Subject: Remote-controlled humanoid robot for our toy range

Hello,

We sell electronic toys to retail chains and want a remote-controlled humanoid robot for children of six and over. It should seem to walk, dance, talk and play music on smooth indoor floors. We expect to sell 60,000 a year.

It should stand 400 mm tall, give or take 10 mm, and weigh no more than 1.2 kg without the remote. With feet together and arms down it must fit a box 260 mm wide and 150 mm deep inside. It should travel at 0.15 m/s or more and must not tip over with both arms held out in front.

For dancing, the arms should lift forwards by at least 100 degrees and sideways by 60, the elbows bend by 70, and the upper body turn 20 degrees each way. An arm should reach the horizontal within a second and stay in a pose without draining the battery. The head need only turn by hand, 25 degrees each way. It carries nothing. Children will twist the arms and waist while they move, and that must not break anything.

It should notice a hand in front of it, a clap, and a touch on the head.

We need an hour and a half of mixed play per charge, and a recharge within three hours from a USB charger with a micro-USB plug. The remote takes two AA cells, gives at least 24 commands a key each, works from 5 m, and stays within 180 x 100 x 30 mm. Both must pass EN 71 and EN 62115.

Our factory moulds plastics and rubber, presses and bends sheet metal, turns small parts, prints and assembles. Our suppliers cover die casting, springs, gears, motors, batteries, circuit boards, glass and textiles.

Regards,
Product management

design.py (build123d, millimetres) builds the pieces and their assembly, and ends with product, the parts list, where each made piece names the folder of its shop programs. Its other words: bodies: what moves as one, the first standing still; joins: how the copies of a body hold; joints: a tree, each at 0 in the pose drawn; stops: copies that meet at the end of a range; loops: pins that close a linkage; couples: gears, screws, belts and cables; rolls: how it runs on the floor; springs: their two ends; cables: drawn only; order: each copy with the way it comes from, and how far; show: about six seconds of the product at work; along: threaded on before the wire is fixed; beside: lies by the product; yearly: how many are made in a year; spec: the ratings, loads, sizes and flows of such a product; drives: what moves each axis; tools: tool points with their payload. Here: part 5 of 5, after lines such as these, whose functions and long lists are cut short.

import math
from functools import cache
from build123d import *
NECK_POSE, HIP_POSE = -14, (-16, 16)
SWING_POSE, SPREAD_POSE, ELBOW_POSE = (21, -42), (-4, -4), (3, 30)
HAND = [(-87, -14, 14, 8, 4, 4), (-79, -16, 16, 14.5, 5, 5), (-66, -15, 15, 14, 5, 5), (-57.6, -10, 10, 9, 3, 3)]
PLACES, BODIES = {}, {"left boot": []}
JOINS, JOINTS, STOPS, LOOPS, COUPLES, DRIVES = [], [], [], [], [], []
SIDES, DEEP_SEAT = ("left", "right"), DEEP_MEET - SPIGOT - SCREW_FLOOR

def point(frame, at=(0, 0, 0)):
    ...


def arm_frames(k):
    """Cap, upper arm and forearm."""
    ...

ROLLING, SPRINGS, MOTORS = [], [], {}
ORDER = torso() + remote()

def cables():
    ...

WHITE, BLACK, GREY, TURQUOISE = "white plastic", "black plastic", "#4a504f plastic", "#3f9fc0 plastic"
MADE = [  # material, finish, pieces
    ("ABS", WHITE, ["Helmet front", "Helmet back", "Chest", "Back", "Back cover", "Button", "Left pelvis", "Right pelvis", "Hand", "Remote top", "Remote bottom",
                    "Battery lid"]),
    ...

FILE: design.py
BOUGHT = [  # as sold, material, finish, then each piece with its grams
    ("brushed DC motor, size 130, 3.7 V 1.4 W, 9000 rpm, stall 6 mN m, knurled shaft, with suppression capacitor", "steel", "zinc steel",
     {"Large motor": 16, "Large motor shaft": 1}),
    ("brushed DC motor, size N20, 3.7 V 0.8 W, 19000 rpm, stall 1.7 mN m, knurled shaft, with suppression capacitor", "steel", "zinc steel",
     {"Small motor": 4.7, "Small motor shaft": 0.3}),
    ("rotary position sensor 10k, 11 mm, 2 mm D bore", "PA6", BLACK, {"Position sensor": 0.3, "Sensor rotor": 0.05}),
    ("D-cut shaft 2 x 30", "steel", "zinc steel", {"Output shaft": 0.7}),
    ("knurled gear pin 2 x 16, hardened", "steel", "steel", {"Gear pin": 0.4}),
    ("push-on retaining ring for a 2 mm shaft, 6 x 0.5", "spring steel", "blackened steel", {"Push nut": 0.05}),
    ("screw retaining washer M2, 4.4 x 0.5", "PA6", WHITE, {"Screw retainer": 0.01}),
    ("conductive carbon pill 4 x 0.5, under 100 ohm", "silicone", "black rubber", {"Carbon pill": 0.01}),
    ("ground rod 3 x 80, hardened", "steel", "steel", {"Link rod": 4.4}),
    ("foam washer 33 x 37 x 2, EPDM", "foam", "black rubber", {"Friction ring": 0.1}),
    ("knurled axle 2 x 32", "steel", "zinc steel", {"Axle": 0.8}),
    ("lithium polymer pack, two 702040 cells in parallel, 3.7 V 1000 mAh, 15 C, with 9 A protection and thermistor", "aluminium", "aluminium",
     {"Lithium cell": 21}),
    ("speaker 36 mm, 8 ohm 0.5 W", "steel", BLACK, {"Speaker": 7}),
    ("electret microphone 6 x 2.7", "aluminium", BLACK, {"Microphone": 0.2}),
    ("self-adhesive copper foil 12 x 26", "copper", "copper", {"Touch foil": 0.2}),
    ("tact switch 6 x 6 x 5", "PA6", BLACK, {"Tact switch": 0.2, "Tact plunger": 0.04}),
    ("slide switch SS12, 0.5 A", "steel", BLACK, {"Slide switch": 0.4, "Switch knob": 0.03}),
    ("micro-USB B socket, upright", "steel", "zinc steel", {"USB socket": 0.3}),
    ("AA battery contact, plus, with solder tag", "steel", "zinc steel", {"Plus contact": 0.4}),
    ("AA battery contact, minus, with spring and solder tag", "steel", "zinc steel", {"Minus contact": 0.6}),
    ("AA battery contact, bridge, with spring", "steel", "zinc steel", {"Bridge contact": 1.1})]
STANDARD = {"Body screw": "TAPPING 2.6x8", "Small screw": "TAPPING 2x8", "Board screw": "TAPPING 2x6", "Roller pin": "ISO2338 2x40", "Hip shaft": "ISO2338 3x50",
            "Spring pin": "ISO2338 2.5x40", "AA cell": "CELL AA", "Charge lamp": "LED 3", "Sensor lamp": "LED 3", "Infrared lamp": "LED 5"}


def pose(**axes):
    """A move of the arms; the angles are pairs, measured from hanging straight."""
    drawn = {"swing": SWING_POSE, "spread": SPREAD_POSE, "elbow": ELBOW_POSE}
    return {f"{side} {axis}": angles[k] - drawn[axis][k] for axis, angles in axes.items() for k, side in enumerate(SIDES)}


product = {
    "name": "Remote-controlled humanoid toy robot",
    "yearly": 60000,
    "pieces": {**{piece: {"folder": piece.lower().replace(" ", "_"), "material": material, "finish": finish} for material, finish,
                  pieces in MADE for piece in pieces},
               **{piece: {"bought": name, "material": material, "finish": finish, "grams": grams} for name, material, finish, pieces in BOUGHT for piece,
                  grams in pieces.items()},
               **{piece: {"bought": name} for piece, name in STANDARD.items()}},
    "bodies": BODIES,
    "joins": JOINS,
    "joints": JOINTS,
    "stops": STOPS,
    "loops": LOOPS,
    "couples": COUPLES,
    "springs": SPRINGS,
    "drives": DRIVES,
    "rolls": {"along": [0, -1, 0], "wheels": ROLLING},
    "tools": [{"on": copy, "at": point(arm_frames(k)[2], (0, HAND[0][0], 0)), "payload_kg": 0} for k, copy in enumerate(("Muzzle-1", "Fist-1"))],  # it carries nothing
    # Rails: the cell, 3.7 V, 9 A at most, through a 6 A plug, a 5 A resettable fuse and a MOSFET, whose gate the slide switch works, to the motor drivers and the
    #   amplifier: 1.3 A with five motors running light; 2.7 A with five at their rated torque, when 0.14 ohm in cell and leads leave 3.3 V. 3 V, 0.2 A, from a
    #   low-drop regulator, for the controller, memory, sensors and eyes. USB, 5 V 0.5 A, to the charger.
    #   Two AA cells, 3 V 0.05 A, through a MOSFET that blocks them if they are reversed, in the remote.
    # Motors, each on a bridge of one of five AT8833, which limits it to 0.9 A: red and black pairs to the feet, waist, swings and spreads, blue and white pairs to
    #   the elbows. The controller runs five at most, ramps them up in turn, and cuts one that has stalled for half a second: it sees that by the position sensor,
    #   or, for the feet and the elbows, by the current. Five blocked at once draw 4.5 A for that time and leave 3 V; controller and memory run down to 2.4 V.
    # Position sensors of the waist, swings and spreads: three cores each, to the controller's analogue inputs. The elbows are timed from their stops.
    # Chest board (button, infrared receiver, microphone, sensor lamp): six cores. The lamp sends 38 kHz bursts through the hexagonal window, and the receiver behind
    #   the square one sees their echo from a hand or a wall. Eye board (lamps, touch foil): four cores. Speaker: a pair, from the amplifier.
    "cables": cables(),
    "order": ORDER,
    "beside": ["Remote bottom-1"],
    # The neck is turned by hand. The legs stride when each boot runs faster in turn. At full speed the slower one keeps rolling at 0.12 m/s;
    # here the robot strides at only 0.04 m/s, and the slower one all but stands
    "show": [{"move": {**pose(swing=(-30, 40)), "left hip": -2 * HIP_POSE[0], "neck": -NECK_POSE, "roll": 40}, "light": True, "seconds": 1.1},
             {"move": {**pose(swing=(40, -30)), "left hip": 0, "roll": 80}, "seconds": 1},
             {"move": {**pose(spread=(15, 60), elbow=(70, 70)), "waist": 22, "neck": 20 - NECK_POSE}, "seconds": 1},
             {"move": {**pose(swing=(110, 50), spread=(60, 15)), "waist": -22, "neck": -20 - NECK_POSE}, "seconds": 1.1},
             {"move": {**pose(swing=SWING_POSE, elbow=ELBOW_POSE), "waist": 0, "neck": 0}, "seconds": 1.1},
             {"move": {**pose(spread=SPREAD_POSE), "roll": 0}, "seconds": 0.9}],
    "spec": {"grams": 1200, "size": [None, None, 400], "volts": 3.7, "run_hours": 1.5},
}
